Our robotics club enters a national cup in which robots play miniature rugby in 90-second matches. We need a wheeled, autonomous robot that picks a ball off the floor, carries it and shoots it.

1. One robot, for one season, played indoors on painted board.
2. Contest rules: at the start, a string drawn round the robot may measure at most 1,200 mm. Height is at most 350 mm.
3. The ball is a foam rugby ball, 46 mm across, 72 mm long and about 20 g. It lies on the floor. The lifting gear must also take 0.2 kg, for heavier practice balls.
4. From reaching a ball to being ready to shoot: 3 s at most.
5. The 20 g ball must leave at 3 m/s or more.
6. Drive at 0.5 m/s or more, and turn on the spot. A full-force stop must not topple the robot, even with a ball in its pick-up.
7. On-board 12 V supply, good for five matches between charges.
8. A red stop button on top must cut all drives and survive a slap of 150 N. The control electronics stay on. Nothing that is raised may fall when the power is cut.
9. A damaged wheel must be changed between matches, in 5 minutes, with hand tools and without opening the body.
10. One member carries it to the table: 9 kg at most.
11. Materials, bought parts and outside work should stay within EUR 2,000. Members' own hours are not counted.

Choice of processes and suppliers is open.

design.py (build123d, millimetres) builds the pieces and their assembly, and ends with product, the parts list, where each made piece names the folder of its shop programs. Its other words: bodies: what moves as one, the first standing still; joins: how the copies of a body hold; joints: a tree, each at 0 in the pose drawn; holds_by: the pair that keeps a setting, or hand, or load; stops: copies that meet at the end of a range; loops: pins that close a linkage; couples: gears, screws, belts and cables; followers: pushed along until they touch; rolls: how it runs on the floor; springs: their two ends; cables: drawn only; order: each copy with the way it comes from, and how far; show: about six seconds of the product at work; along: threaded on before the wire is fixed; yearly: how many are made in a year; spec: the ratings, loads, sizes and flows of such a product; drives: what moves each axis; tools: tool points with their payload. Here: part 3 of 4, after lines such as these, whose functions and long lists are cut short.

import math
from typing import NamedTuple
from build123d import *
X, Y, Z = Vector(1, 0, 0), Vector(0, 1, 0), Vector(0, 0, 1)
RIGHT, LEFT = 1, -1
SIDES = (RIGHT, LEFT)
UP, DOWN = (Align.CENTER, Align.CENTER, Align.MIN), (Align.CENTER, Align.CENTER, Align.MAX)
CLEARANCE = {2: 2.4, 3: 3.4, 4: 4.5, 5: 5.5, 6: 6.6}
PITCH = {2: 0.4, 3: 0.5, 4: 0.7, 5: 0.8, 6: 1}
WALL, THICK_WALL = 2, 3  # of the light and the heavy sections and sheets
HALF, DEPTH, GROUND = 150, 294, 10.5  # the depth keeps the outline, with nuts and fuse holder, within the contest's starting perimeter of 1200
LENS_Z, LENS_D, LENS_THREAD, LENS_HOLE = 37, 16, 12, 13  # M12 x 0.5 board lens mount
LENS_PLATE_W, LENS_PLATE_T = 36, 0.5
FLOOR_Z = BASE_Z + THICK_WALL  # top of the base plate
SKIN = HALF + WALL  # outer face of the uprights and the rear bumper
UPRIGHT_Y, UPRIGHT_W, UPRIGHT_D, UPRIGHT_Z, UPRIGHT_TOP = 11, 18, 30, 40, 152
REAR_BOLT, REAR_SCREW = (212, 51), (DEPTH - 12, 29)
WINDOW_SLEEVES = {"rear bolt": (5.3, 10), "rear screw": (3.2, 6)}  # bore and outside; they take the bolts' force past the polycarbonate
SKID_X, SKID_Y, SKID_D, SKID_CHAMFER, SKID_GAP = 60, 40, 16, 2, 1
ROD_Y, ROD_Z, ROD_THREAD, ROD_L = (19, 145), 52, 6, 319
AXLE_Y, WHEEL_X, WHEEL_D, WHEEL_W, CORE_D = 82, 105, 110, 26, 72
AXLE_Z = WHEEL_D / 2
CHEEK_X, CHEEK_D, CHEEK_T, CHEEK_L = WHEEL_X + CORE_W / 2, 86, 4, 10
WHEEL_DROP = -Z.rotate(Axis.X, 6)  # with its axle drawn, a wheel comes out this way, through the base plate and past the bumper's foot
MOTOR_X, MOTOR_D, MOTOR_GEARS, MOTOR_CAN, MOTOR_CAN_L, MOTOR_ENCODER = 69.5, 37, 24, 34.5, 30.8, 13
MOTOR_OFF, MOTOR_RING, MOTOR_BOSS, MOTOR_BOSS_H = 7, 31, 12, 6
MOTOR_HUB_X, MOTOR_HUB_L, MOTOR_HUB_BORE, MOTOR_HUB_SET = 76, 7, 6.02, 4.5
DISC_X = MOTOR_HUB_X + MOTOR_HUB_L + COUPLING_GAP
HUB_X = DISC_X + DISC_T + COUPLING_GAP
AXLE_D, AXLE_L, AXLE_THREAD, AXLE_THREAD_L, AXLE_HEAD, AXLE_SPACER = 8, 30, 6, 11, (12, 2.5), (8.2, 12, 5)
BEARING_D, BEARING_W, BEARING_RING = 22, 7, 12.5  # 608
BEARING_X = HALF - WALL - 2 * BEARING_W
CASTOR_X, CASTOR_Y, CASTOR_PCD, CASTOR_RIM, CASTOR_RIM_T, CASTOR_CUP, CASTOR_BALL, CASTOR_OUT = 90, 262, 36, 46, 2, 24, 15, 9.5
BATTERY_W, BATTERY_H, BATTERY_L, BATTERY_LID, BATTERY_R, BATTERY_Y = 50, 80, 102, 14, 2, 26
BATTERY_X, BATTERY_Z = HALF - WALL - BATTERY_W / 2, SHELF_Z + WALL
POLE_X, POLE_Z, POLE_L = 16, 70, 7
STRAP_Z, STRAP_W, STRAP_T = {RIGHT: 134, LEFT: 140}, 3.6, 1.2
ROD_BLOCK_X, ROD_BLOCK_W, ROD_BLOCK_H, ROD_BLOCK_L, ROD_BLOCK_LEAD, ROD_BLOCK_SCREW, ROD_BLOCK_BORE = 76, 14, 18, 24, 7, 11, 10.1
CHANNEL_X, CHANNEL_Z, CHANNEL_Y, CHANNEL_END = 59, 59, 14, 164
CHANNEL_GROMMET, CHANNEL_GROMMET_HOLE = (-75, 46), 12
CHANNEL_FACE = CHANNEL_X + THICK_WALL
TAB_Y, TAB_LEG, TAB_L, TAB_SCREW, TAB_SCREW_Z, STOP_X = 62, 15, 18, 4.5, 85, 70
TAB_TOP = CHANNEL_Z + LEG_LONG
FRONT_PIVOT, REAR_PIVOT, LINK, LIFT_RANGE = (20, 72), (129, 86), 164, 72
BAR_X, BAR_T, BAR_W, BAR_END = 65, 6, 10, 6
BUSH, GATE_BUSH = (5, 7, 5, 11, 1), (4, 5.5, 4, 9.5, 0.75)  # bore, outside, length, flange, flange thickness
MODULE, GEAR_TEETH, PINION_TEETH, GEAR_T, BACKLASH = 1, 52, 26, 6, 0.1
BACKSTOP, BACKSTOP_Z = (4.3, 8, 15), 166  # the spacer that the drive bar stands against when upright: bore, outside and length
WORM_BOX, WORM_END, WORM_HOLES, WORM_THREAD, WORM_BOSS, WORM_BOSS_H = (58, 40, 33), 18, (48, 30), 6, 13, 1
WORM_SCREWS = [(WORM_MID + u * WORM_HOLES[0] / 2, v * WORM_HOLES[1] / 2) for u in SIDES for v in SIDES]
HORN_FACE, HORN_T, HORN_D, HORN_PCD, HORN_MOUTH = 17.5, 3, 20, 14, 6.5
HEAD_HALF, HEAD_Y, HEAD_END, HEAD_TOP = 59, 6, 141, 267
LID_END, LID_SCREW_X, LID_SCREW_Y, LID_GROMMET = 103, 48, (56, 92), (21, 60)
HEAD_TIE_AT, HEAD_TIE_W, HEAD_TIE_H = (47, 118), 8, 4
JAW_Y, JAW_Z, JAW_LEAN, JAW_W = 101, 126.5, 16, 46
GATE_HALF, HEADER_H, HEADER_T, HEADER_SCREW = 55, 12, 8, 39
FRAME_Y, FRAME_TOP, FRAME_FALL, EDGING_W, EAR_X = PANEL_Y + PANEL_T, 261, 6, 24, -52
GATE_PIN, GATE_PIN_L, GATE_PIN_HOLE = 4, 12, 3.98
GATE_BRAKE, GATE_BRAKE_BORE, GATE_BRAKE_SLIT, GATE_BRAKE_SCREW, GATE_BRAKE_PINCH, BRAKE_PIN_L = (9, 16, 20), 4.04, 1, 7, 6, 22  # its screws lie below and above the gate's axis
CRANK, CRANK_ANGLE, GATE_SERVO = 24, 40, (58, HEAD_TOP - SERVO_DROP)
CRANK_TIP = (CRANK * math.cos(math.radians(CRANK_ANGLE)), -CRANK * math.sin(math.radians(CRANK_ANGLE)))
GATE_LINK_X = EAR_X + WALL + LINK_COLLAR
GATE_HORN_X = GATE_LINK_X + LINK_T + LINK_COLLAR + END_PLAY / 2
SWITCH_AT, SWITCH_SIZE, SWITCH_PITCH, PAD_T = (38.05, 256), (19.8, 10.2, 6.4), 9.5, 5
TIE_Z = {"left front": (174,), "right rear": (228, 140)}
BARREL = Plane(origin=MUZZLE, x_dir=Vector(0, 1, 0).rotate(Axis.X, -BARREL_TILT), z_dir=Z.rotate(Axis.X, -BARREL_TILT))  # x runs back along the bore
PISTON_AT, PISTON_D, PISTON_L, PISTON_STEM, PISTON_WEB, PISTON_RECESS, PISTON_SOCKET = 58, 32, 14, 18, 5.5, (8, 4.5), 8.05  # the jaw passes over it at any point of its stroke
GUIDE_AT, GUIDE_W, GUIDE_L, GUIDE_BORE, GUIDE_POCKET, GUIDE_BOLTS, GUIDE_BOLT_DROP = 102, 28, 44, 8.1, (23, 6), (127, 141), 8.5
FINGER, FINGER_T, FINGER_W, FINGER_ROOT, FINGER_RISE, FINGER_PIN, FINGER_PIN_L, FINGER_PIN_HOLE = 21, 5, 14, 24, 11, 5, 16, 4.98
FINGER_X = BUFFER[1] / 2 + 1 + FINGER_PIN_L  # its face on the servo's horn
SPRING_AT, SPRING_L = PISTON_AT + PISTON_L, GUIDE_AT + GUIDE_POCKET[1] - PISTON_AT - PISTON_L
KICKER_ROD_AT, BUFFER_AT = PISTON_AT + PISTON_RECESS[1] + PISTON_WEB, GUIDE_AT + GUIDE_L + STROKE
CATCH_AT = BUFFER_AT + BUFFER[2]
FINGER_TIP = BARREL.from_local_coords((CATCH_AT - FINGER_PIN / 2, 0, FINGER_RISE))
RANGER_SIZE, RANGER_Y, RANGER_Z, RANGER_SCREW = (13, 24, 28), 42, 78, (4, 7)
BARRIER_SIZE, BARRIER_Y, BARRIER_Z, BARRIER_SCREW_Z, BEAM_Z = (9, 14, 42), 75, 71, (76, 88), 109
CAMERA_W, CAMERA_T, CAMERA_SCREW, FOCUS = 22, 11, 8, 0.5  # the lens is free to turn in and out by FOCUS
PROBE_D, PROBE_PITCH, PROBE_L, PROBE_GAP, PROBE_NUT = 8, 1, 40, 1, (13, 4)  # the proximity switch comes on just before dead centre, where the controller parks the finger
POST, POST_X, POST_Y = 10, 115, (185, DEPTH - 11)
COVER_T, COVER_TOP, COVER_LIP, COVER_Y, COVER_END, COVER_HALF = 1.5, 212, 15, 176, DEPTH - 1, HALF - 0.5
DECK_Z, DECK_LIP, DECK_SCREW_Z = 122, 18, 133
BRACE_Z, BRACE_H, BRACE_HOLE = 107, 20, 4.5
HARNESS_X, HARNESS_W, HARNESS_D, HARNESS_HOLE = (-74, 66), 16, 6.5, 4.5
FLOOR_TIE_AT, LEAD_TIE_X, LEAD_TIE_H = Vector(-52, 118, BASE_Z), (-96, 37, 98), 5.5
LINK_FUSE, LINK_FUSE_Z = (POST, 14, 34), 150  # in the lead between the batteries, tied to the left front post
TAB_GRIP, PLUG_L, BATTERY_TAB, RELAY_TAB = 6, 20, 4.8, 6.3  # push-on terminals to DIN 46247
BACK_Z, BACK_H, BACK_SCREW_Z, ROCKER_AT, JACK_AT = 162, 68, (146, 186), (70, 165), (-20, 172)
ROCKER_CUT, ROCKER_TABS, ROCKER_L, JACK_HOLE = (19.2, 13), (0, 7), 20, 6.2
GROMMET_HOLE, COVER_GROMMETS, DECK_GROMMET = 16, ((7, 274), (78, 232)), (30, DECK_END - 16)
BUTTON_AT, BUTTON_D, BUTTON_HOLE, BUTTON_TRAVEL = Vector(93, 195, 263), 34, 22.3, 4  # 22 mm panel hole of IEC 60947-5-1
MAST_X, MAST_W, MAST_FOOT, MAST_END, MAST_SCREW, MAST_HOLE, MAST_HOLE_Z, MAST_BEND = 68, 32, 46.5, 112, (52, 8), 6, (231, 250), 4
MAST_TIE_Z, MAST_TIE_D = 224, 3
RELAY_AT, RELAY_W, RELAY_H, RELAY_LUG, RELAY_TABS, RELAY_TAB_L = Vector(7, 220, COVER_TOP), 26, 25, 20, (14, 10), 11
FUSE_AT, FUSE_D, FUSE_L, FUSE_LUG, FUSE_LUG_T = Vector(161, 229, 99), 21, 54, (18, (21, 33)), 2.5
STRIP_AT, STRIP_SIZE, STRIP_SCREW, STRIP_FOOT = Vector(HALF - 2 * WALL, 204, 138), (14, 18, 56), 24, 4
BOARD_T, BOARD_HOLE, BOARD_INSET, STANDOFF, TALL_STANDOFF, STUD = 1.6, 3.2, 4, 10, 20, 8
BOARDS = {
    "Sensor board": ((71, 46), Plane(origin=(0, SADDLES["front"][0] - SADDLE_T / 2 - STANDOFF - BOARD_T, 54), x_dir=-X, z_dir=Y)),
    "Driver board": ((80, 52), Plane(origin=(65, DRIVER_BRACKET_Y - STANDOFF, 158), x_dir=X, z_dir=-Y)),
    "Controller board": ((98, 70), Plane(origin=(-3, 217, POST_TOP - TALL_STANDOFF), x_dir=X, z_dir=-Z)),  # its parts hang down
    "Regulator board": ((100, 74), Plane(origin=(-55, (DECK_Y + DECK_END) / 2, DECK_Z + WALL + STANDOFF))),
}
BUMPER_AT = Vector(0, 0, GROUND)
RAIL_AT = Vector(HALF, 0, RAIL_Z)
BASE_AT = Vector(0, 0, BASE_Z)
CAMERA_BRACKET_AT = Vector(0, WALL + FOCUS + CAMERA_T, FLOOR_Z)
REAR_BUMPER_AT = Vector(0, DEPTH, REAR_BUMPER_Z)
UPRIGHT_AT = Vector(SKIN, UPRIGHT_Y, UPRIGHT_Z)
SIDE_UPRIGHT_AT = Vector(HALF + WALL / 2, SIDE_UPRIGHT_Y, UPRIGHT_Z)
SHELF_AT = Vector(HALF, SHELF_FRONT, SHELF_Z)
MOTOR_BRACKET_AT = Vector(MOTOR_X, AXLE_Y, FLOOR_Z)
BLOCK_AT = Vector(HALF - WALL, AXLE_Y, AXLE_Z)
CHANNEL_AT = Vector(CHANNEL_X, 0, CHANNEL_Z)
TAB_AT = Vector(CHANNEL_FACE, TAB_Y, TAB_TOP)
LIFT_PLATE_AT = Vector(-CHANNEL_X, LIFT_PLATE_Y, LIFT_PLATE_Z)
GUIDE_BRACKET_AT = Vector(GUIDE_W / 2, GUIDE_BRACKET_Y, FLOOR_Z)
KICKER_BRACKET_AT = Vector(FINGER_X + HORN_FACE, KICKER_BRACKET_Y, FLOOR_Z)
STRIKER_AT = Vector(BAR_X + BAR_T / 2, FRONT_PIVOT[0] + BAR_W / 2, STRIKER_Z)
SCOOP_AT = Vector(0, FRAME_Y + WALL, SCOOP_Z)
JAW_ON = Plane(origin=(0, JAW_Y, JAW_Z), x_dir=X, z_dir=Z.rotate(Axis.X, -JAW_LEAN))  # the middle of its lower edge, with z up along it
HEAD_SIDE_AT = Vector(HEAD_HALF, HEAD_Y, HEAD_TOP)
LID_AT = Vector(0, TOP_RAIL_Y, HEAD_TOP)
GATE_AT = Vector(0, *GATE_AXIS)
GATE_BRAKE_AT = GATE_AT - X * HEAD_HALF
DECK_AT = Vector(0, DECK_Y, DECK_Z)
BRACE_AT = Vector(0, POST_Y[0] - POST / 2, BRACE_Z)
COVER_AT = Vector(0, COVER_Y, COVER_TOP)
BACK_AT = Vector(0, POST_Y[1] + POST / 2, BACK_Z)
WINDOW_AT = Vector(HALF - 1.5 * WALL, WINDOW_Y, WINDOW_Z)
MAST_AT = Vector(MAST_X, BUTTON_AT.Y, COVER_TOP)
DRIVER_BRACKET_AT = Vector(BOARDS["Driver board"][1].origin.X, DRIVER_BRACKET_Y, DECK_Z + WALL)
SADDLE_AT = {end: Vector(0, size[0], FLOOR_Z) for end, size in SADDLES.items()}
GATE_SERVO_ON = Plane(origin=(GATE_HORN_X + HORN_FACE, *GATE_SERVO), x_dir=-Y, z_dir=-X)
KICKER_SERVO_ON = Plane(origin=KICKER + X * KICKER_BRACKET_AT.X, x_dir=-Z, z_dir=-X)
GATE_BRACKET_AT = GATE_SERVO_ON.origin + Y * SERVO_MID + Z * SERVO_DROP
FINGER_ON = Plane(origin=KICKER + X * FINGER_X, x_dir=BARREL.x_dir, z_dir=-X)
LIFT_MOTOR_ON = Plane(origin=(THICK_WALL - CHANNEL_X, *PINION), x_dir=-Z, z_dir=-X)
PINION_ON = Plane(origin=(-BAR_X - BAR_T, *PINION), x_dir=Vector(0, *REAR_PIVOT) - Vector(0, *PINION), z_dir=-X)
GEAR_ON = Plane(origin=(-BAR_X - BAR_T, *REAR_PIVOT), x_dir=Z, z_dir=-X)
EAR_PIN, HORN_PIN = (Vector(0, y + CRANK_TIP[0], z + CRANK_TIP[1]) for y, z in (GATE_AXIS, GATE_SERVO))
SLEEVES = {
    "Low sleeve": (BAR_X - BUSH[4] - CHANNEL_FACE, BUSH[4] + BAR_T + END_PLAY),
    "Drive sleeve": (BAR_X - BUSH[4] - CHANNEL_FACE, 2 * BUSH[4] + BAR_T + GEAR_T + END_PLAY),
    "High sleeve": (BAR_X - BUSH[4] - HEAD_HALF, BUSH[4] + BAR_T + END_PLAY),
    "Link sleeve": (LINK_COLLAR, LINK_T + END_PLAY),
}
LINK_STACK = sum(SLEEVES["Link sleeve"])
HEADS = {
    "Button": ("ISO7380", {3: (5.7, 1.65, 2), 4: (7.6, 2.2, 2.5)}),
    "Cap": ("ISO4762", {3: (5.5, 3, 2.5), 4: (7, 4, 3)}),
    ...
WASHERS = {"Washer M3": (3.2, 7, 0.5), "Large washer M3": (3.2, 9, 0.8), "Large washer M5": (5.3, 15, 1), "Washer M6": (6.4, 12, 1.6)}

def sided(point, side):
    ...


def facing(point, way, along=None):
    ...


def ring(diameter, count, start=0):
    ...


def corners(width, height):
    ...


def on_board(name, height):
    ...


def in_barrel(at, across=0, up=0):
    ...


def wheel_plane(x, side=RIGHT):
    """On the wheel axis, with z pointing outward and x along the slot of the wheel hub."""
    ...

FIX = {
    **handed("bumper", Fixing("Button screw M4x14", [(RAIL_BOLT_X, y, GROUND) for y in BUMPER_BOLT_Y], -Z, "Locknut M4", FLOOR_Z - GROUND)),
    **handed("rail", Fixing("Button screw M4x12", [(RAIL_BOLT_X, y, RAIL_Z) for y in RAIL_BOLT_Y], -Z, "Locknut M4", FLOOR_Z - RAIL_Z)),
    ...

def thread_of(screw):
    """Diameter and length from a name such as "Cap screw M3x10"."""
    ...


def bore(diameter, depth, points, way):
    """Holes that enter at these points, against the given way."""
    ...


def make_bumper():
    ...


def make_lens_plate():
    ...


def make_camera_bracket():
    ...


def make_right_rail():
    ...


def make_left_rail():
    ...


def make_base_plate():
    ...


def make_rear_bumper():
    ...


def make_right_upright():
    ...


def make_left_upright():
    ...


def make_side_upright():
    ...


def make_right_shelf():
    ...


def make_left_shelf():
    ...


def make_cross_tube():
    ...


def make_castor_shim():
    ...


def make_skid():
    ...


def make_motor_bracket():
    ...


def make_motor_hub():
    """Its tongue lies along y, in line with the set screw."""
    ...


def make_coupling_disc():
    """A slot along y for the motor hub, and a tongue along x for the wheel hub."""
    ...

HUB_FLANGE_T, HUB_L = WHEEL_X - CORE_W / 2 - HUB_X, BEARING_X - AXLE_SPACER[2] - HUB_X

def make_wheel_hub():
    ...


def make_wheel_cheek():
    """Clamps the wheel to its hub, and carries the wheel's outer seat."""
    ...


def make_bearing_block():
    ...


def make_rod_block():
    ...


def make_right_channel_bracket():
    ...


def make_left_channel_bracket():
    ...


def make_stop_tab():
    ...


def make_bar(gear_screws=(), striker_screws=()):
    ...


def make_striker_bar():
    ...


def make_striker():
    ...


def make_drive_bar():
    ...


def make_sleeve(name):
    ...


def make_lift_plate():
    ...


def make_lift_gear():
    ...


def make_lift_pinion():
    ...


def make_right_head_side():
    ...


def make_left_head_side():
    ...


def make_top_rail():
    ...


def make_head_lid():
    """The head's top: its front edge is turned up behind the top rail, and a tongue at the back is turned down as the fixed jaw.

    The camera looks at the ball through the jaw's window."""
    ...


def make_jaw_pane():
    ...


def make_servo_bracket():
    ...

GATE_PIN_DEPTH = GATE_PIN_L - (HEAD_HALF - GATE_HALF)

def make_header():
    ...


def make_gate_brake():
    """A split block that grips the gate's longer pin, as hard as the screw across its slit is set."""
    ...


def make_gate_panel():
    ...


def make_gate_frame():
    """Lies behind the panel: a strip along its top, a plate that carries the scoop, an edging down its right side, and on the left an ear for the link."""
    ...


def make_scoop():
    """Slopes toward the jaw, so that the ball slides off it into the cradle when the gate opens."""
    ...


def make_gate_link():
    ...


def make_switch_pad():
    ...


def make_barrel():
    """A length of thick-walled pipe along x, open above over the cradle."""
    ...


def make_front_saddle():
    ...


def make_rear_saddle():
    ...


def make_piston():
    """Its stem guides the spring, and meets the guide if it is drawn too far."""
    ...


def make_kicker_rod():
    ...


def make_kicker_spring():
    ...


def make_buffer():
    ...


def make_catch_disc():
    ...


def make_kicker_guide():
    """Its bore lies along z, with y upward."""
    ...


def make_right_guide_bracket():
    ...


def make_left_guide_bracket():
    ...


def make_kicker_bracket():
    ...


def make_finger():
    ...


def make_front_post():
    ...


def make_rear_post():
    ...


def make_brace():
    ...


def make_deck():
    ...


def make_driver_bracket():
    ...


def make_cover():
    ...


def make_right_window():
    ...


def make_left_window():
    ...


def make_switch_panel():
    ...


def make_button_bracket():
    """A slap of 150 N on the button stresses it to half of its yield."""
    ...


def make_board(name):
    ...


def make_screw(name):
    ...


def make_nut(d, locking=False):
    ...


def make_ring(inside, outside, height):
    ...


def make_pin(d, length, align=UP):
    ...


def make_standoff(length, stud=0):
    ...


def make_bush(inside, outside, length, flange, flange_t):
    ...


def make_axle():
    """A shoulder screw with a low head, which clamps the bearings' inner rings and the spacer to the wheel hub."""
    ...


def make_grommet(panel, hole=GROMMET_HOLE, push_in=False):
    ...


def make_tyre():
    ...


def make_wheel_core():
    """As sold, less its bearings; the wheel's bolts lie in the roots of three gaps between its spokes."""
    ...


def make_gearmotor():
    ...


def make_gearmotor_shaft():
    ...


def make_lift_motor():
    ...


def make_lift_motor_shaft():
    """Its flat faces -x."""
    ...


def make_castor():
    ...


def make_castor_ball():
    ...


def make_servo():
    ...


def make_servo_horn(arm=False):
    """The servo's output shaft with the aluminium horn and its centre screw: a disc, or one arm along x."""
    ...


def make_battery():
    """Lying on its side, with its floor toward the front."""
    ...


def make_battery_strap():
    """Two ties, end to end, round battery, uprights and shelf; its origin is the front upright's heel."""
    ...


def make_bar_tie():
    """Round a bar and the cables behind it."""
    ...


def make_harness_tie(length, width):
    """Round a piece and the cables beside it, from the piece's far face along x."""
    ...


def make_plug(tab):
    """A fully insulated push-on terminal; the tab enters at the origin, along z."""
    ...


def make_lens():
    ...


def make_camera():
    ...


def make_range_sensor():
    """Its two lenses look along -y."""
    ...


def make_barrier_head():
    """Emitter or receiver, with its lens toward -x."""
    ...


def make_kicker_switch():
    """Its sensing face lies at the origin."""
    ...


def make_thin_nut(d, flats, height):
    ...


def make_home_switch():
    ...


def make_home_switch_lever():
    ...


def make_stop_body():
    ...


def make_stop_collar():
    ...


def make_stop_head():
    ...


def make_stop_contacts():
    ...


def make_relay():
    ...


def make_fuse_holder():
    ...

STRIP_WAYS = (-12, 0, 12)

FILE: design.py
def make_terminal_strip():
    """Its foot lies on x = 0 and its screws face -x."""
    high, wide, long = STRIP_SIZE
    with BuildPart() as strip:
        Box(STRIP_FOOT, wide, long, align=(Align.MAX, Align.CENTER, Align.CENTER))
        Box(high, wide, long - 18, align=(Align.MAX, Align.CENTER, Align.CENTER))
        with Locations(*[(-high, 0, z) for z in STRIP_WAYS]):
            Box(6, wide, 10, align=(Align.MIN, Align.CENTER, Align.CENTER), mode=Mode.SUBTRACT)
        with Locations(*[facing((6 - high, s * 4.5, z), -X) for z in STRIP_WAYS for s in SIDES]):
            Cylinder(3, 2, align=UP)
        bore(CLEARANCE[3], STRIP_FOOT, [(0, 0, s * STRIP_SCREW) for s in SIDES], X)
    return strip.part


def make_terminal_cover():
    high, wide, long = STRIP_SIZE
    with BuildPart() as cover:
        with Locations(-X * high):
            Box(1.2, wide, long - 18, align=(Align.MAX, Align.CENTER, Align.CENTER))
    return cover.part


def make_link_fuse():
    width, depth, height = LINK_FUSE
    with BuildPart() as holder:
        Box(*LINK_FUSE)
        fillet(holder.edges().filter_by(Axis.X), 2)
        with BuildSketch(Plane.XZ):  # seam of the cap
            Rectangle(width, height)
            Rectangle(width - 1, height - 1, mode=Mode.SUBTRACT)
        extrude(amount=0.6, mode=Mode.SUBTRACT)
    return holder.part


def make_main_switch():
    length, width = ROCKER_CUT
    with BuildPart() as housing:
        Box(21, 15, 2, align=UP)
        fillet(housing.edges().filter_by(Axis.Z), 1)
        Box(length - 0.3, width - 0.3, 12.5, align=DOWN)
        with BuildSketch(Plane.XZ):  # snap wedges
            Polygon((length / 2 - 0.2, -WALL), (length / 2 + 0.55, -WALL - 0.2), (length / 2 - 0.2, -8), align=None)
            mirror(about=Plane.YZ)
        extrude(amount=3, both=True)
        with Locations(Z * 2):
            Box(length - 2.3, width - 1.7, 6.6, align=DOWN, mode=Mode.SUBTRACT)
        with Locations(facing(Z, Y)):
            Cylinder(0.65, width - 0.8, mode=Mode.SUBTRACT)
        with Locations(*[(u, 0, -12.5) for u in ROCKER_TABS]):
            Box(0.8, BATTERY_TAB, ROCKER_L - 12.5, align=DOWN)
    return housing.part


def make_main_switch_rocker():
    reach, width = ROCKER_CUT[0] / 2 - 1.3, ROCKER_CUT[1]
    with BuildPart() as rocker:
        with BuildSketch(Plane.XZ):
            with Locations(Location((0, 1), 10)):
                Circle(reach)
                Polygon((0, 1.3), (-reach, 2.8), (-reach, -2), (reach, -2), (reach, 2.8), align=None, mode=Mode.INTERSECT)
        extrude(amount=width / 2 - 1, both=True)
        with Locations(facing(Z, Y)):
            Cylinder(0.6, width - 0.9)
    return rocker.part


def make_start_jack():
    with BuildPart() as jack:
        Box(9, 10.5, 10, align=DOWN)
        Cylinder(3, 4.5, align=UP)
        bore(3.6, 14, [Z * 4.5], Z)
        with Locations((-2.8, 3.6, -10), (2.8, 3.6, -10)):
            Box(1.2, 0.3, 3.5, align=DOWN)
    return jack.part


# Places

def hardware():
    """For each screw, nut and washer of the fixings: the fixing and the place of every copy."""
    found = {}
    for name, fixing in FIX.items():
        way, (lift, drop) = fixing.way, (WASHERS[washer][2] if washer else 0 for washer in (fixing.washer, fixing.nut_washer))
        for at in map(Vector, fixing.seats):
            for piece, place in ((fixing.screw, facing(at + way * lift, way)), (fixing.washer, facing(at, way)),
                                 (fixing.nut_washer, facing(at - way * fixing.grip, -way)), (fixing.nut, facing(at - way * (fixing.grip + drop), -way))):
                if piece:
                    found.setdefault(piece, []).append((name, place))
    found["Washer M3"].append(("ear washer", facing(EAR_PIN + X * (EAR_X + WALL + LINK_STACK), X)))
    found["Nut M4"] += [(f"stop setting {hand}", facing((side * STOP_X, TAB_Y, TAB_TOP), Z)) for side, hand in zip(SIDES, ("right", "left"))]
    return found


HARDWARE = hardware()


def fasteners(name):
    kind = name.split()[0]
    piece = make_ring(*WASHERS[name]) if name in WASHERS else make_screw(name) if kind in HEADS else make_nut(int(name[-1]), kind == "Locknut")
    return [place * piece for _, place in HARDWARE[name]]


def on_axle(x, side):
    return wheel_plane(x, side).location


def on_bore(at):
    """On the barrel's axis, with z pointing away from the muzzle and y up."""
    return facing(in_barrel(at), BARREL.x_dir, -X)


def turned(point, side):
    """A piece that serves on the left when it is turned round."""
    return Location(sided(point, side), (0, 0, 0 if side == RIGHT else 180))


BARS = [(RIGHT, FRONT_PIVOT), (LEFT, FRONT_PIVOT), (RIGHT, REAR_PIVOT), (LEFT, REAR_PIVOT)]  # the last one is driven
GROMMETS = [(*LID_GROMMET, HEAD_TOP + WALL), (*DECK_GROMMET, DECK_Z + WALL)]
SWITCH_ON = Plane(origin=(HEAD_HALF + PAD_T, *SWITCH_AT), x_dir=Z, z_dir=X)
ROCKER_ON = Plane(origin=(ROCKER_AT[0], BACK_AT.Y + WALL, ROCKER_AT[1]), x_dir=X, z_dir=Y)
JACK_ON = Plane(origin=(JACK_AT[0], BACK_AT.Y, JACK_AT[1]), x_dir=-X, z_dir=Y)
BAR_MID = BAR_X + BAR_T / 2
PROBE_AT = FINGER_TIP + X * (FINGER_X + PROBE_GAP)
LINK_FUSE_AT = Vector(-POST_X, POST_Y[0] - (POST + LINK_FUSE[1]) / 2, LINK_FUSE_Z)
BATTERY_PLUGS = [Vector(side * BATTERY_X + s * POLE_X, BATTERY_Y + BATTERY_L + POLE_L - TAB_GRIP, BATTERY_Z + POLE_Z) for side in SIDES for s in SIDES]
ROCKER_PLUGS = [ROCKER_ON.from_local_coords((u, 0, TAB_GRIP - ROCKER_L)) for u in ROCKER_TABS]
RELAY_PLUGS = [RELAY_AT + Vector(u, RELAY_W / 2 + RELAY_TAB_L - TAB_GRIP, RELAY_H / 2 + v) for u, v in corners(*RELAY_TABS)]

if __name__ == "__main__":
    side_upright, cross_tube, rod_block, stop_tab, bar = make_side_upright(), make_cross_tube(), make_rod_block(), make_stop_tab(), make_bar()
    motor_bracket, gearmotor, motor_shaft, hub, axle = make_motor_bracket(), make_gearmotor(), make_gearmotor_shaft(), make_wheel_hub(), make_axle()
    motor_hub, coupling_disc, axle_spacer, skid = make_motor_hub(), make_coupling_disc(), make_ring(*AXLE_SPACER), make_skid()
    tyre, core, wheel_cheek, bearing_block = make_tyre(), make_wheel_core(), make_wheel_cheek(), make_bearing_block()
    inner_ring, outer_ring = make_ring(AXLE_D, BEARING_RING, BEARING_W), make_ring(BEARING_RING + 0.1, BEARING_D, BEARING_W)
    shim, castor, castor_ball = make_castor_shim(), make_castor(), make_castor_ball()
    tie_rod, rod_washer, rod_nut = make_pin(ROD_THREAD, ROD_L, DOWN), make_ring(*WASHERS["Washer M6"]), make_nut(ROD_THREAD)
    low_sleeve, high_sleeve, link_sleeve = (make_sleeve(f"{kind} sleeve") for kind in ("Low", "High", "Link"))
    bush, gate_bush, gate_pin = make_bush(*BUSH), make_bush(*GATE_BUSH), make_pin(GATE_PIN, GATE_PIN_L)
    servo, probe_nut = make_servo(), make_thin_nut(PROBE_D, *PROBE_NUT)
    bolt_sleeve, screw_sleeve = (make_ring(*size, WALL) for size in WINDOW_SLEEVES.values())
    front_post, rear_post, standoff, tall_standoff, stud_standoff = make_front_post(), make_rear_post(), make_standoff(STANDOFF), make_standoff(TALL_STANDOFF), make_standoff(STANDOFF, STUD)
    battery, strap, bar_tie, ranger, barrier_head = make_battery(), make_battery_strap(), make_bar_tie(), make_range_sensor(), make_barrier_head()
    grommet, cover_grommet = make_grommet(WALL), make_grommet(COVER_T, push_in=True)
    narrow_plug, wide_plug, brace_tie = make_plug(BATTERY_TAB), make_plug(RELAY_TAB), make_harness_tie(THICK_WALL + HARNESS_D, HARNESS_W)
    lead_tie = make_harness_tie(BRACE_H + LEAD_TIE_H, THICK_WALL)
    castors = [Location((s * CASTOR_X, CASTOR_Y, CASTOR_OUT), (0, 0, 90)) for s in SIDES]
    bearings = [on_axle(BEARING_X + k * BEARING_W, s) for s in SIDES for k in (0, 1)]

    assembly = Compound(children=[
        Location(BASE_AT) * make_base_plate(),  # Base plate-1
        Location(BUMPER_AT) * make_bumper(),  # Bumper-1
        Location(BUMPER_AT) * make_lens_plate(),  # Lens plate-1
        facing((0, -LENS_PLATE_T - FOCUS, LENS_Z), -Y, X) * make_lens(),  # Lens-1
        facing((0, WALL + FOCUS, LENS_Z), -Y, X) * make_camera(),  # Camera-1
        Location(CAMERA_BRACKET_AT) * make_camera_bracket(),  # Camera bracket-1
        Location(RAIL_AT) * make_right_rail(),  # Right rail-1
        Location(sided(RAIL_AT, LEFT)) * make_left_rail(),  # Left rail-1
        Location(REAR_BUMPER_AT) * make_rear_bumper(),  # Rear bumper-1
        Location(UPRIGHT_AT) * make_right_upright(),  # Right upright-1
        Location(sided(UPRIGHT_AT, LEFT)) * make_left_upright(),  # Left upright-1
        *[Location(sided(SIDE_UPRIGHT_AT, s)) * side_upright for s in SIDES],  # Side upright
        Location(SHELF_AT) * make_right_shelf(),  # Right shelf-1
        Location(sided(SHELF_AT, LEFT)) * make_left_shelf(),  # Left shelf-1
        *[Location((0, y, ROD_Z)) * cross_tube for y in ROD_Y],  # Cross tube
        *[facing((ROD_L / 2, y, ROD_Z), X) * tie_rod for y in ROD_Y],  # Tie rod
        *[facing((s * SKIN, y, ROD_Z), X * s) * rod_washer for s in SIDES for y in ROD_Y],  # Washer M6
        *[facing((s * (SKIN + WASHERS["Washer M6"][2]), y, ROD_Z), X * s) * rod_nut for s in SIDES for y in ROD_Y],  # Nut M6
        *[place * shim for place in castors],  # Castor shim
        *[place * castor for place in castors],  # Castor
        *[place * castor_ball for place in castors],  # Castor ball
        *[Location((s * SKID_X, SKID_Y, SKID_GAP)) * skid for s in SIDES],  # Skid
        *[turned(MOTOR_BRACKET_AT, s) * motor_bracket for s in SIDES],  # Motor bracket
        *[facing((s * MOTOR_X, AXLE_Y, AXLE_Z), X * s, Y * s) * gearmotor for s in SIDES],  # Gearmotor
        *[on_axle(MOTOR_X, s) * motor_shaft for s in SIDES],  # Gearmotor shaft
        *[on_axle(MOTOR_HUB_X, s) * motor_hub for s in SIDES],  # Motor hub
        *[on_axle(DISC_X, s) * coupling_disc for s in SIDES],  # Coupling disc
        *[on_axle(HUB_X, s) * hub for s in SIDES],  # Wheel hub
        *[on_axle(HUB_X + HUB_L, s) * axle_spacer for s in SIDES],  # Axle spacer

        *[on_axle(BLOCK_AT.X, s) * axle for s in SIDES],  # Axle
        *[on_axle(WHEEL_X, s) * core for s in SIDES],  # Wheel core
        *[on_axle(WHEEL_X, s) * tyre for s in SIDES],  # Tyre
        *[on_axle(CHEEK_X, s) * wheel_cheek for s in SIDES],  # Wheel cheek
        *[turned(BLOCK_AT, s) * bearing_block for s in SIDES],  # Bearing block
        *[place * outer_ring for place in bearings],  # Bearing outer ring
        *[place * inner_ring for place in bearings],  # Bearing inner ring
        *[Location((s * BATTERY_X, BATTERY_Y, BATTERY_Z)) * battery for s in SIDES],  # Battery
        *[Location((s * SKIN, UPRIGHT_Y, STRAP_Z[s]), (0, 0 if s == RIGHT else 180, 0)) * strap for s in SIDES],  # Battery strap
        *[Location((s * ROD_BLOCK_X, y, ROD_Z)) * rod_block for s in SIDES for y in ROD_Y],  # Rod block
        Location(CHANNEL_AT) * make_right_channel_bracket(),  # Right channel bracket-1
        Location(sided(CHANNEL_AT, LEFT)) * make_left_channel_bracket(),  # Left channel bracket-1
        Location((*CHANNEL_GROMMET, CHANNEL_Z + THICK_WALL)) * make_grommet(THICK_WALL, CHANNEL_GROMMET_HOLE),  # Channel grommet-1
        *[turned(TAB_AT, s) * stop_tab for s in SIDES],  # Stop tab
        *[Location((s * (CHANNEL_X - RANGER_SIZE[0] / 2), RANGER_Y, RANGER_Z)) * ranger for s in SIDES],  # Range sensor
        *[turned((CHANNEL_X - BARRIER_SIZE[0] / 2, BARRIER_Y, BARRIER_Z), s) * barrier_head for s in SIDES],  # Light barrier head
        Location((BAR_MID, *FRONT_PIVOT)) * make_striker_bar(),  # Striker bar-1
        Location(STRIKER_AT) * make_striker(),  # Striker-1
        *[turned((BAR_MID, *pivot), s) * bar for s, pivot in BARS[1:3]],  # Bar
        turned((BAR_MID, *REAR_PIVOT), LEFT) * make_drive_bar(),  # Drive bar-1
        *[facing((s * BAR_X, y, z + rise), -X * s) * bush for s, (y, z) in BARS for rise in (0, LINK)],  # Pivot bush
        facing(GEAR_ON.origin - X * GEAR_T, -X) * bush,  # Pivot bush-9
        *[facing((s * CHANNEL_FACE, *pivot), X * s) * low_sleeve for s, pivot in BARS[:3]],  # Low sleeve
        facing((-CHANNEL_FACE, *REAR_PIVOT), -X) * make_sleeve("Drive sleeve"),  # Drive sleeve-1
        *[facing((s * HEAD_HALF, y, z + LINK), X * s) * high_sleeve for s, (y, z) in BARS],  # High sleeve
        *[Location((-BAR_MID, FRONT_PIVOT[0], z), (0, 180, 0)) * bar_tie for z in TIE_Z["left front"]],  # White tie
        *[Location((BAR_MID, REAR_PIVOT[0], z), (0, 180, 0)) * bar_tie for z in TIE_Z["right rear"]],  # Black tie
        Location(LIFT_PLATE_AT) * make_lift_plate(),  # Lift plate-1
        facing(Vector(FIX["backstop"].seats[0]) - X * THICK_WALL, -X) * make_ring(*BACKSTOP),  # Backstop-1
        LIFT_MOTOR_ON.location * make_lift_motor(),  # Lift motor-1
        facing(LIFT_MOTOR_ON.origin, -X, PINION_ON.x_dir) * make_lift_motor_shaft(),  # Lift motor shaft-1
        PINION_ON.location * make_lift_pinion(),  # Lift pinion-1
        GEAR_ON.location * make_lift_gear(),  # Lift gear-1
        Location(HEAD_SIDE_AT) * make_right_head_side(),  # Right head side-1
        Location(sided(HEAD_SIDE_AT, LEFT)) * make_left_head_side(),  # Left head side-1
        Location(LID_AT) * make_top_rail(),  # Top rail-1
        Location(LID_AT) * make_head_lid(),  # Head lid-1
        Location(JAW_ON.origin - JAW_ON.y_dir * WALL / 2, (-JAW_LEAN, 0, 0)) * make_jaw_pane(),  # Jaw pane-1
        facing((*HEAD_TIE_AT, HEAD_TOP - THICK_WALL), Y, Z) * make_harness_tie(THICK_WALL + HEAD_TIE_H, HEAD_TIE_W),  # Head tie-1
        Location(GATE_BRACKET_AT) * make_servo_bracket(),  # Servo bracket-1
        GATE_SERVO_ON.location * servo,  # Gate servo-1
        facing(GATE_SERVO_ON.origin, -X, (0, *CRANK_TIP)) * make_servo_horn(arm=True),  # Gate horn-1
        facing(EAR_PIN + X * GATE_LINK_X, X, HORN_PIN - EAR_PIN) * make_gate_link(),  # Gate link-1
        facing(EAR_PIN + X * (EAR_X + WALL), X) * link_sleeve,  # Link sleeve-1
        facing(HORN_PIN + X * GATE_HORN_X, -X) * link_sleeve,  # Link sleeve-2
        Location(GATE_AT) * make_header(),  # Header-1
        Location(GATE_AT) * make_gate_panel(),  # Gate panel-1
        Location(GATE_AT) * make_gate_frame(),  # Gate frame-1
        Location(SCOOP_AT) * make_scoop(),  # Scoop-1
        facing(GATE_AT + X * HEAD_HALF, -X) * gate_pin,  # Gate pin-1
        facing(GATE_AT - X * (GATE_HALF - GATE_PIN_DEPTH), -X) * make_pin(GATE_PIN, BRAKE_PIN_L),  # Brake pin-1
        Location(GATE_BRAKE_AT) * make_gate_brake(),  # Gate brake-1
        *[facing(GATE_AT + X * s * (HEAD_HALF - THICK_WALL), -X * s) * gate_bush for s in SIDES],  # Gate bush
        SWITCH_ON.offset(-PAD_T).location * make_switch_pad(),  # Switch pad-1
        SWITCH_ON.location * make_home_switch(),  # Home switch-1
        SWITCH_ON.location * make_home_switch_lever(),  # Home switch lever-1
        Location(SADDLE_AT["front"]) * make_front_saddle(),  # Front saddle-1
        Location(SADDLE_AT["rear"]) * make_rear_saddle(),  # Rear saddle-1
        BARREL.location * make_barrel(),  # Barrel-1
        on_bore(PISTON_AT) * make_piston(),  # Piston-1
        on_bore(KICKER_ROD_AT) * make_kicker_rod(),  # Kicker rod-1
        on_bore(SPRING_AT) * make_kicker_spring(),  # Kicker spring-1
        on_bore(GUIDE_AT) * make_kicker_guide(),  # Kicker guide-1
        on_bore(BUFFER_AT) * make_buffer(),  # Buffer-1
        on_bore(CATCH_AT) * make_catch_disc(),  # Catch disc-1
        Location(GUIDE_BRACKET_AT) * make_right_guide_bracket(),  # Right guide bracket-1
        Location(sided(GUIDE_BRACKET_AT, LEFT)) * make_left_guide_bracket(),  # Left guide bracket-1
        Location(KICKER_BRACKET_AT) * make_kicker_bracket(),  # Kicker bracket-1
        FINGER_ON.location * make_finger(),  # Finger-1
        facing(FINGER_TIP + X * FINGER_X, -X) * make_pin(FINGER_PIN, FINGER_PIN_L),  # Finger pin-1
        KICKER_SERVO_ON.location * servo,  # Kicker servo-1
        facing(KICKER_SERVO_ON.origin, -X, BARREL.x_dir + BARREL.z_dir) * make_servo_horn(),  # Kicker horn-1
        facing(PROBE_AT, X) * make_kicker_switch(),  # Kicker switch-1
        *[facing(FINGER_TIP + X * (KICKER_BRACKET_AT.X + face), way, Z) * probe_nut for face, way in ((0, -X), (THICK_WALL, X))],  # Kicker switch nut
        *[Location((s * POST_X, POST_Y[0], FLOOR_Z)) * front_post for s in SIDES],  # Front post
        *[Location((s * POST_X, POST_Y[1], FLOOR_Z)) * rear_post for s in SIDES],  # Rear post
        Location(BRACE_AT) * make_brace(),  # Brace-1
        Location(DECK_AT) * make_deck(),  # Deck-1
        Location(DRIVER_BRACKET_AT) * make_driver_bracket(),  # Driver bracket-1
        Location(COVER_AT) * make_cover(),  # Cover-1
        Location(WINDOW_AT) * make_right_window(),  # Right window-1
        Location(sided(WINDOW_AT, LEFT)) * make_left_window(),  # Left window-1
        *[facing((s * (HALF - WALL), *REAR_BOLT), -X * s) * bolt_sleeve for s in SIDES],  # Bolt sleeve
        *[facing((s * (HALF - WALL), *REAR_SCREW), -X * s) * screw_sleeve for s in SIDES],  # Screw sleeve
        Location(BACK_AT) * make_switch_panel(),  # Switch panel-1
        Location(MAST_AT) * make_button_bracket(),  # Button bracket-1
        *[Location(at) * grommet for at in GROMMETS],  # Grommet
        *[Location((x, y, COVER_TOP)) * cover_grommet for x, y in COVER_GROMMETS],  # Cover grommet
        BOARDS["Sensor board"][1].location * make_board("Sensor board"),  # Sensor board-1
        BOARDS["Driver board"][1].location * make_board("Driver board"),  # Driver board-1
        BOARDS["Controller board"][1].location * make_board("Controller board"),  # Controller board-1
        BOARDS["Regulator board"][1].location * make_board("Regulator board"),  # Regulator board-1
        *[facing(p, -Y) * stud_standoff for p in on_board("Sensor board", BOARD_T + STANDOFF)],  # Stud standoff
        *[facing(p, -BOARDS[name][1].z_dir) * standoff for name in ("Driver board", "Regulator board") for p in on_board(name, 0)],  # Standoff
        *[Location(p) * tall_standoff for p in on_board("Controller board", 0)],  # Tall standoff
        Location(BUTTON_AT) * make_stop_body(),  # Stop button body-1
        Location(BUTTON_AT) * make_stop_collar(),  # Stop button collar-1
        Location(BUTTON_AT) * make_stop_head(),  # Stop button head-1
        Location(BUTTON_AT) * make_stop_contacts(),  # Stop button contacts-1
        Location(RELAY_AT) * make_relay(),  # Relay-1
        Location(FUSE_AT) * make_fuse_holder(),  # Fuse holder-1
        Location(STRIP_AT) * make_terminal_strip(),  # Terminal strip-1
        Location(STRIP_AT) * make_terminal_cover(),  # Terminal cover-1
        Location(LINK_FUSE_AT) * make_link_fuse(),  # Link fuse-1
        ROCKER_ON.location * make_main_switch(),  # Main switch-1
        ROCKER_ON.location * make_main_switch_rocker(),  # Main switch rocker-1
        JACK_ON.location * make_start_jack(),  # Start jack-1
        JACK_ON.offset(WALL).location * make_thin_nut(6, 8, 1.8),  # Start jack nut-1
        *[facing(p, Y, X) * narrow_plug for p in BATTERY_PLUGS],  # Battery terminal
        *[facing(p, -Y, Z) * narrow_plug for p in ROCKER_PLUGS],  # Switch terminal
        *[facing(p, Y, X) * wide_plug for p in RELAY_PLUGS],  # Relay terminal
        *[Location(BRACE_AT + X * x, (0, 0, -90)) * brace_tie for x in HARNESS_X],  # Harness tie
        facing(FLOOR_TIE_AT, Y, Z) * brace_tie,  # Harness tie-3
        *[facing(BRACE_AT + Vector(x, -THICK_WALL / 2, BRACE_H / 2 + LEAD_TIE_H), X, -Z) * lead_tie for x in LEAD_TIE_X],  # Lead tie
        facing((-POST_X, POST_Y[0] + POST / 2, LINK_FUSE_Z), Z, -Y) * make_harness_tie(POST + LINK_FUSE[1], POST),  # Post tie-1
        Location((MAST_X - THICK_WALL / 2, BUTTON_AT.Y, MAST_TIE_Z)) * make_harness_tie(THICK_WALL + MAST_TIE_D, MAST_W),  # Mast tie-1
        *fasteners("Button screw M3x6"),  # Button screw M3x6
        *fasteners("Button screw M3x8"),  # Button screw M3x8
        *fasteners("Button screw M3x10"),  # Button screw M3x10
        *fasteners("Button screw M3x12"),  # Button screw M3x12
        *fasteners("Button screw M3x16"),  # Button screw M3x16
        *fasteners("Button screw M3x20"),  # Button screw M3x20
        *fasteners("Button screw M3x30"),  # Button screw M3x30
        *fasteners("Button screw M4x8"),  # Button screw M4x8
        *fasteners("Button screw M4x10"),  # Button screw M4x10
        *fasteners("Button screw M4x12"),  # Button screw M4x12
        *fasteners("Button screw M4x14"),  # Button screw M4x14
        *fasteners("Button screw M4x25"),  # Button screw M4x25
        *fasteners("Button screw M4x40"),  # Button screw M4x40
        *fasteners("Cap screw M3x10"),  # Cap screw M3x10
        *fasteners("Cap screw M3x14"),  # Cap screw M3x14
        *fasteners("Cap screw M3x16"),  # Cap screw M3x16
        *fasteners("Cap screw M4x16"),  # Cap screw M4x16
        *fasteners("Cap screw M4x35"),  # Cap screw M4x35
        *fasteners("Countersunk screw M3x10"),  # Countersunk screw M3x10
        *fasteners("Countersunk screw M3x12"),  # Countersunk screw M3x12
        *fasteners("Hex screw M4x12"),  # Hex screw M4x12
        *fasteners("Hex screw M5x16"),  # Hex screw M5x16
        *fasteners("Large washer M3"),  # Large washer M3
        *fasteners("Large washer M5"),  # Large washer M5
        *fasteners("Locknut M3"),  # Locknut M3
        *fasteners("Locknut M4"),  # Locknut M4
        *fasteners("Locknut M5"),  # Locknut M5
        *fasteners("Nut M4"),  # Nut M4
        *fasteners("Pan screw M2x6"),  # Pan screw M2x6
        *fasteners("Pan screw M2x8"),  # Pan screw M2x8
        *fasteners("Pan screw M2x14"),  # Pan screw M2x14
        *fasteners("Pan screw M3x5"),  # Pan screw M3x5
        *fasteners("Pan screw M3x6"),  # Pan screw M3x6
        *fasteners("Pan screw M3x12"),  # Pan screw M3x12
        *fasteners("Pan screw M3x16"),  # Pan screw M3x16
        *fasteners("Set screw M4x6"),  # Set screw M4x6
        *fasteners("Set screw M4x10"),  # Set screw M4x10
        *fasteners("Slotted screw M3x6"),  # Slotted screw M3x6
        *fasteners("Slotted screw M3x10"),  # Slotted screw M3x10
        *fasteners("Slotted screw M4x10"),  # Slotted screw M4x10
        *fasteners("Slotted screw M4x20"),  # Slotted screw M4x20
        *fasteners("Washer M3"),  # Washer M3
    ])


# The product

EXTRUDED, BAR_STOCK, SHEET, ACETAL, FREE_CUTTING = "aluminium 6063-T6", "aluminium 6061-T6", "aluminium 5052-H32", "acetal (POM)", "free-cutting steel 11SMnPb30"
MADE = {
    (EXTRUDED, "aluminium"): [
        "Bumper", "Right rail", "Left rail", "Right upright", "Left upright", "Side upright", "Right shelf", "Left shelf", "Cross tube", "Motor bracket",
        "Right channel bracket", "Left channel bracket", "Stop tab", "Right head side", "Left head side", "Top rail", "Servo bracket", "Brace", "Driver bracket",
        "Camera bracket", "Right guide bracket", "Left guide bracket"],
    (EXTRUDED, "#8f8a62 anodised aluminium"): ["Bar", "Striker bar", "Drive bar"],
    (BAR_STOCK, "aluminium"): ["Motor hub", "Wheel hub", "Bearing block", "Rod block", "Lift gear", "Header", "Kicker rod", "Front post", "Rear post"],
    (SHEET, "aluminium"): [
        "Base plate", "Lens plate", "Rear bumper", "Castor shim", "Lift plate", "Head lid", "Gate frame", "Scoop", "Finger", "Kicker bracket", "Deck", "Cover",
        "Switch panel", "Button bracket"],
    (FREE_CUTTING, "steel"): ["Catch disc", *SLEEVES],
    ("spring steel", "steel"): ["Kicker spring"],
    ("brass C360", "brass"): ["Lift pinion"],
    (ACETAL, "black plastic"): ["Skid", "Coupling disc", "Front saddle", "Rear saddle", "Piston", "Kicker guide", "Gate link", "Gate brake", "Switch pad", "Striker"],
    (ACETAL, "#2a1418 plastic"): ["Wheel cheek"],
    ("PVC", "#4a4a50 plastic"): ["Barrel"],
    ("PC", "clear"): ["Gate panel", "Jaw pane", "Right window", "Left window"],
    ("rubber NR", "black rubber"): ["Buffer"],
    ("FR4", "#1c7a45 plastic"): list(BOARDS),
}


def thread(male, d, start, end, pitch=None):
    return {"male": male, "d": d, "pitch": pitch or PITCH[d], "from": list(start), "to": list(end)}


def unit(name, material, finish, grams, *threads, **more):
    return {"bought": name, "material": material, "finish": finish, "grams": grams, **({"threads": list(threads)} if threads else {}), **more}


def standard(name):
    """The entry of a screw, nut or washer, from its name."""
    kind, size = name.split()[0], name.split()[-1]
    if kind == "Slotted":
        d, length = thread_of(name)
        return unit(f"{HEADS[kind][0]} {size}", "steel", "zinc steel", round(0.012 * d ** 3 + 0.005 * d ** 2 * length, 1), thread(True, d, (0, 0, 0), (0, 0, -length)))
    if kind == "Large":
        inside, outside, high = WASHERS[name]
        return unit(f"large or penny washer ISO7093 {size}, {outside} x {high}, zinc steel", "steel", "zinc steel", round(0.0062 * (outside ** 2 - inside ** 2) * high, 2))
    norm = HEADS[kind][0] if kind in HEADS else {"Nut": "ISO4032", "Locknut": "ISO10511", "Washer": "ISO7089"}[kind]
    return {"bought": f"{norm} {size}", "finish": "zinc steel"}


def spacer(name, material, density, inside, outside, length):
    grams = round(density * math.pi / 4 * (outside ** 2 - inside ** 2) * length / 1000, 2)
    return unit(f"{material} round spacer {name} x {length}, plain, outside {outside}", material, material, grams)


GEARMOTOR = "gear motor 37 mm, 12 V, 100 rpm, 0.35 N m, encoder"
LIFT_MOTOR = "self-locking worm gear motor 58 x 40, 12 V, 60 rpm, 1 N m, shaft 8 mm, encoder"
SERVO = "standard-size digital servo with torque limit, 6 V, 180 deg, 2 N m at stall, metal gears, tapped aluminium horn"
ENDLESS_SERVO = "standard-size continuous-rotation servo, 6 V, 2 N m at stall, metal gears, ball bearings, tapped aluminium horn"
KICKER_SWITCH, STRIP = "inductive proximity switch M8 x 1, 40 long, 2 mm range, 5 V NPN, with two nuts", "barrier terminal strip with cover, 3 ways, 20 A"
CASTOR, WHEEL = "ball castor 15, flange 46 with 3 screws, steel ball, 50 kg", "scooter wheel 110 x 26, polyurethane 85A, 12 spokes, two seats 22 x 7"
STOP_BUTTON = "emergency stop button 22 mm, 34 mm head, twist release, 1 NC"
MAIN_SWITCH = "rectangular rocker switch 21 x 15, cut-out 19.2 x 13, 1-pole, 10 A"
HOME_SWITCH, START_JACK = "subminiature microswitch with long lever, 20 x 10, 5 A, solder", "start cord socket, 3.5 mm switched jack, M6 x 0.5 neck"
BOUGHT = {
    "Lens": unit("board camera lens M12 x 0.5, 3.6 mm", "aluminium", "black plastic", 5, thread(True, LENS_THREAD, (0, 0, 0), (0, 0, -9), 0.5)),
    "Camera": unit("colour-tracking camera module 22 x 22, 5 V 0.5 W, serial", "ABS", "black plastic", 9, thread(False, LENS_THREAD, (0, 0, 0), (0, 0, -8), 0.5),
                   *(thread(False, 2, (s * CAMERA_SCREW, 0, -CAMERA_T), (s * CAMERA_SCREW, 0, 5 - CAMERA_T)) for s in SIDES)),
    "Tie rod": {"bought": f"ROD M{ROD_THREAD}x{ROD_L}", "finish": "zinc steel"},
    "Castor": unit(CASTOR, "steel", "zinc steel", 47.4),
    "Castor ball": unit(CASTOR, "bearing steel", "chrome", 13.8),
    "Gearmotor": unit(GEARMOTOR, "steel", "zinc steel", 170, *(thread(False, 3, (u, v - MOTOR_OFF, 0), (u, v - MOTOR_OFF, -3)) for u, v in ring(MOTOR_RING, 6, 30))),
    "Gearmotor shaft": unit(GEARMOTOR, "steel", "steel", 7),
    "Wheel core": unit(WHEEL, "PA6", "black plastic", 75),
    "Tyre": unit(WHEEL, "polyurethane", "#178a45 plastic", 105),
    "Bearing outer ring": {"bought": "BEARING 608"},
    "Bearing inner ring": {"bought": "BEARING 608"},
    "Axle": unit(f"low-head shoulder screw {AXLE_D} x {AXLE_L}, M{AXLE_THREAD}", "steel", "steel", 16,
                 thread(True, AXLE_THREAD, (0, 0, -AXLE_L), (0, 0, -AXLE_L - AXLE_THREAD_L))),
    "Axle spacer": spacer("M8", "steel", 7.85, *AXLE_SPACER),
    "Backstop": spacer("M4", "aluminium", 2.7, *BACKSTOP),
    "Bolt sleeve": spacer("M5", "aluminium", 2.7, *WINDOW_SLEEVES["rear bolt"], WALL),
    "Screw sleeve": spacer("M3", "aluminium", 2.7, *WINDOW_SLEEVES["rear screw"], WALL),
    "Battery": unit("sealed lead-acid battery 6 V 5 Ah, 4.8 mm tabs", "ABS", "#a9aaa6 plastic", 950),
    "Battery strap": unit("two cable ties 3.6 x 370, nylon, 180 N", "PA66", "black plastic", 2, flexible=True),
    "White tie": unit("cable tie 3.6 x 140, nylon, 180 N", "PA66", "white plastic", 0.6, flexible=True),
    **{name: unit("cable tie 3.6 x 140, nylon, 180 N", "PA66", "black plastic", 0.6, flexible=True) for name in ("Black tie", "Harness tie", "Lead tie", "Head tie", "Post tie", "Mast tie")},
    **{name: unit(f"fully insulated push-on crimp terminal {tab} x 0.8, 0.5-1.5 mm2", "brass", "red plastic", 0.8)
       for name, tab in (("Battery terminal", BATTERY_TAB), ("Switch terminal", BATTERY_TAB), ("Relay terminal", RELAY_TAB))},
    "Range sensor": unit("infrared range sensor 10 to 80 cm, 5 V 0.2 W, analogue", "ABS", "black plastic", 8),
    "Light barrier head": unit("head of a through-beam light barrier (sender and NPN receiver), modulated infrared, 5 V 0.1 W", "ABS", "black plastic", 6),
    "Pivot bush": unit("flanged plain bush 5 x 7 x 5, flange 11, plastic", "filled PA6", "dark grey plastic", 0.22),
    "Gate bush": unit("flanged plain bush 4 x 5.5 x 4, flange 9.5, plastic", "filled PA6", "dark grey plastic", 0.12),
    "Lift motor": unit(LIFT_MOTOR, "steel", "zinc steel", 340, *(thread(False, 4, (u, v, 0), (u, v, -WORM_THREAD)) for u, v in WORM_SCREWS)),
    "Lift motor shaft": unit(LIFT_MOTOR, "steel", "steel", 18.6),
    "Gate servo": unit(SERVO, "PA6-GF30", "black plastic", 58),
    "Gate horn": unit(SERVO, "aluminium", "aluminium", 4, thread(False, 3, (CRANK, 0, HORN_FACE), (CRANK, 0, HORN_FACE - HORN_T))),
    "Kicker servo": unit(ENDLESS_SERVO, "PA6-GF30", "black plastic", 58),
    "Kicker horn": unit(ENDLESS_SERVO, "aluminium", "aluminium", 5, *(thread(False, 3, (u, v, HORN_FACE), (u, v, HORN_FACE - HORN_T)) for u, v in ring(HORN_PCD, 4))),
    "Kicker switch": unit(KICKER_SWITCH, "brass", "chrome", 9, thread(True, PROBE_D, (0, 0, 1), (0, 0, PROBE_L - 5), PROBE_PITCH)),
    "Kicker switch nut": unit(KICKER_SWITCH, "brass", "chrome", 3.1, thread(False, PROBE_D, (0, 0, 0), (0, 0, PROBE_NUT[1]), PROBE_PITCH)),
    "Gate pin": {"bought": f"ISO2338 {GATE_PIN}x{GATE_PIN_L}"},
    "Brake pin": {"bought": f"ISO2338 {GATE_PIN}x{BRAKE_PIN_L}"},
    "Finger pin": {"bought": f"ISO2338 {FINGER_PIN}x{FINGER_PIN_L}"},
    "Home switch": unit(HOME_SWITCH, "PBT", "black plastic", 1.6),
    "Home switch lever": unit(HOME_SWITCH, "stainless steel 301", "stainless steel", 0.2),
    "Grommet": unit("rubber grommet for a 16 mm hole, 16 x 12, 2 mm panel", "rubber", "black rubber", 1.2, flexible=True),
    "Cover grommet": unit("push-in rubber grommet for a 16 mm hole, 16 x 12, 1.5 mm panel", "rubber", "black rubber", 1, flexible=True),
    "Channel grommet": unit("rubber grommet for a 12 mm hole, 12 x 8, 3 mm panel", "rubber", "black rubber", 1.4, flexible=True),
    "Stud standoff": unit(f"male-female hexagon standoff M3 x {STANDOFF} + {STUD}, 5.5 across flats, brass", "brass", "brass", 2.3,
                          thread(True, 3, (0, 0, -0.75), (0, 0, -STUD)), thread(False, 3, (0, 0, STANDOFF), (0, 0, STANDOFF - 6))),
    **{name: unit(f"hexagon standoff M3 x {length}, female-female, 5.5 across flats, brass", "brass", "brass", round(0.176 * length, 2),
                  *(thread(False, 3, (0, 0, end), (0, 0, length / 2)) for end in (0, length)))
       for name, length in (("Standoff", STANDOFF), ("Tall standoff", TALL_STANDOFF))},
    "Stop button body": unit(STOP_BUTTON, "PA6", "black plastic", 12, thread(True, 22, (0, 0, 0), (0, 0, -11), 1.5)),
    "Stop button collar": unit(STOP_BUTTON, "aluminium", "aluminium", 6),
    "Stop button head": unit(STOP_BUTTON, "PA6", "#c8202a plastic", 9),
    "Stop button contacts": unit(STOP_BUTTON, "PA6", "black plastic", 21, thread(False, 22, (0, 0, -THICK_WALL), (0, 0, -11), 1.5)),
    "Relay": unit("automotive relay 12 V 30 A, 1 NO, with fixing lug", "PA6", "#3c3f46 plastic", 32),
    "Fuse holder": unit("cartridge fuse holder with fixing lug and 10 A fuse", "PA6", "black plastic", 28),
    "Link fuse": unit("in-line blade fuse holder with cap and 15 A fuse", "PA6", "black plastic", 8),
    "Terminal strip": unit(STRIP, "PA6", "black plastic", 18),
    "Terminal cover": unit(STRIP, "PC", "black plastic", 1),
    "Main switch": unit(MAIN_SWITCH, "PA66", "black plastic", 3),
    "Main switch rocker": unit(MAIN_SWITCH, "PA66", "black plastic", 1),
    "Start jack": unit(START_JACK, "PA66", "black plastic", 2, thread(True, 6, (0, 0, 0), (0, 0, 4.5), 0.5)),
    "Start jack nut": unit(START_JACK, "brass", "chrome", 0.4, thread(False, 6, (0, 0, 0), (0, 0, 1.8), 0.5)),
    **{name: standard(name) for name in (*HARDWARE, "Washer M6", "Nut M6")},
}


def copies(piece, *numbers):
    return [f"{piece}-{k}" for k in numbers]


def fixed_by(*names, pieces=HARDWARE):
    """The screws, washers and nuts of these fixings."""
    return [f"{piece}-{k}" for piece in pieces if piece for k, (name, _) in enumerate(HARDWARE[piece], 1) if name in names]


def put(names, way=None, travel=None, **more):
    return {"put": [names] if isinstance(names, str) else names, **({"from": list(way), "travel": travel} if way else {}), **more}


def fasten(*names, nut_travel=0):
    """Steps for these fixings: washers, screws, then nuts."""
    steps = []
    for name in names:
        screw, _, way, nut, grip, washer, nut_washer = FIX[name]
        length = thread_of(screw)[1]
        behind = nut_travel or length - grip + 1
        for piece, side, travel in ((washer, way, 3), (screw, way, length + 1), (nut_washer, -way, behind), (nut, -way, behind)):
            steps += [put(fixed_by(name, pieces=[piece]), side, travel)] if piece else []
    return steps


def group(name, *steps):
    return {"group": name, "steps": list(steps)}


def hinge(name, on, moves, at, axis=X, **more):
    return {"name": name, "type": "hinge", "on": on, "moves": moves, "at": list(at), "axis": list(axis), **more}


def pin(one, other, at):
    return {"between": [one, other], "at": list(at), "axis": list(X)}


HANDS = [(1, "right", X), (2, "left", -X)]  # copy number, name and outward direction
BAR_NAMES = ["right front bar", "left front bar", "right rear bar", "drive bar"]
BAR_COPIES = ["Striker bar-1", *copies("Bar", 1, 2), "Drive bar-1"]
BAR_FIXINGS = ["front pivot right", "front pivot left", "rear pivot right", "rear pivot left"]
BAR_CARRIES = [["Striker-1", *fixed_by("striker")], ["White tie-1"], copies("Black tie", 1, 2), ["Lift gear-1", "Pivot bush-9", *fixed_by("gear")]]
LOW_PIVOTS = [Vector(side * BAR_MID, *pivot) for side, pivot in BARS]
WHEEL_PIECES = ["Gearmotor shaft", "Motor hub", "Coupling disc", "Wheel hub", "Wheel core", "Tyre", "Wheel cheek", "Axle spacer", "Axle"]


def drive_steps(k, hand, out):
    rings = [[f"Bearing outer ring-{n}", f"Bearing inner ring-{n}"] for n in (2 * k - 1, 2 * k)]
    return [
        group(f"{hand} drive", put(f"Motor bracket-{k}"), put([f"Gearmotor-{k}", f"Gearmotor shaft-{k}"], -out, 25), *fasten(f"motor {hand}"),
              put(f"Motor hub-{k}", out, 20), *fasten(f"hub {hand}")),
        put(f"@{hand} drive", Z, 60), *fasten(f"motor foot {hand}"),
        put(f"Castor shim-{k}", -Z, 10), put([f"Castor-{k}", f"Castor ball-{k}"], -Z, 15), *fasten(f"castor {hand}"),
        group(f"{hand} bearings", put(f"Bearing block-{k}"), *(put(pair, out, 16) for pair in rings)),
        group(f"{hand} rail", put(f"{hand.title()} rail-1"), put(f"@{hand} bearings", -out, 10), *fasten(f"block {hand}")),
        put(f"@{hand} rail", out, 25), *fasten(f"rail {hand}")]


def wheel_steps(k, hand, out):
    """A wheel goes in last, from below, and comes out again once its axle is drawn."""
    return [
        put(f"Coupling disc-{k}", out, 10), put(f"Axle spacer-{k}", -out, 8),
        group(f"{hand} wheel", put(f"Wheel hub-{k}"), put([f"Wheel core-{k}", f"Tyre-{k}"], out, 40), put(f"Wheel cheek-{k}", out, 20), *fasten(f"wheel {hand}")),
        put(f"@{hand} wheel", WHEEL_DROP, WHEEL_D), put(f"Axle-{k}", out, AXLE_L + AXLE_THREAD_L + 3)]

def bar_steps(n):
    """A bar gets its bushes and sleeves, and is pinned to its channel bracket."""
    name, out, driven = BAR_NAMES[n], X * BARS[n][0], n == 3
    extra = [put("@gear", out, 10), *fasten("gear")] if driven else [put("Striker-1", Y, 5), *fasten("striker")] if n == 0 else []
    sleeves = ["Drive sleeve-1" if driven else f"Low sleeve-{n + 1}", f"High sleeve-{n + 1}"]
    return [group(f"{name} set", put(BAR_COPIES[n]), put(copies("Pivot bush", 2 * n + 1, 2 * n + 2), -out, 6), *extra, put(sleeves, -out, 16)),
            put(f"@{name} set", out, 20), *fasten(BAR_FIXINGS[n])]


def channel_steps(k, hand, out):
    screw, nut = (fixed_by(f"stop {hand}", pieces=[piece]) for piece in ("Hex screw M4x12", "Nut M4"))
    return [group(f"{hand} stop screw", put(screw), put(fixed_by(f"stop setting {hand}"), -Z, 12)),
            group(f"{hand} stop", put(f"Stop tab-{k}"), put(f"@{hand} stop screw", Z, 10), put(nut, -Z, 7)),
            put(f"{hand.title()} channel bracket-1"), put(copies("Rod block", 2 * k - 1, 2 * k), -Z, 10), *fasten(f"channel {hand}"),
            put(f"@{hand} stop", out, 20), *fasten(f"tab {hand}"),
            put([f"Range sensor-{k}", f"Light barrier head-{k}"], -out, 15), *fasten(f"ranger {hand}", f"barrier {hand}")]


def side_frame_steps(k, hand, out):
    return [group(f"{hand} side frame", put(f"{hand.title()} shelf-1"), put([f"{hand.title()} upright-1", f"Side upright-{k}"], out, 20), *fasten(f"shelf front {hand}", f"shelf rear {hand}")),
            put(f"@{hand} side frame", out, 45)]


ORDER = [
    put("Base plate-1"), put(copies("Skid", 1, 2), -Z, 10), *fasten("skids"),
    *drive_steps(*HANDS[0]), *drive_steps(*HANDS[1]),
    group("bumper", put("Bumper-1"), put("Lens plate-1", -Y, 5)),
    put("@bumper", -Y, 35), *fasten("bumper right", "bumper left"),
    group("camera", put("Camera bracket-1"), put("Camera-1", -Y, 5), *fasten("camera")),
    put("@camera", Z, 40), *fasten("camera foot"), put("Lens-1", -Y, 12),
    group("front saddle", put("Front saddle-1"), put(copies("Stud standoff", 1, 2, 3, 4), -Y, 8), put("Sensor board-1", -Y, 10), *fasten("sensor board")),
    put("@front saddle", Z, 70), put("Rear saddle-1", Z, 70), *fasten("saddles"),
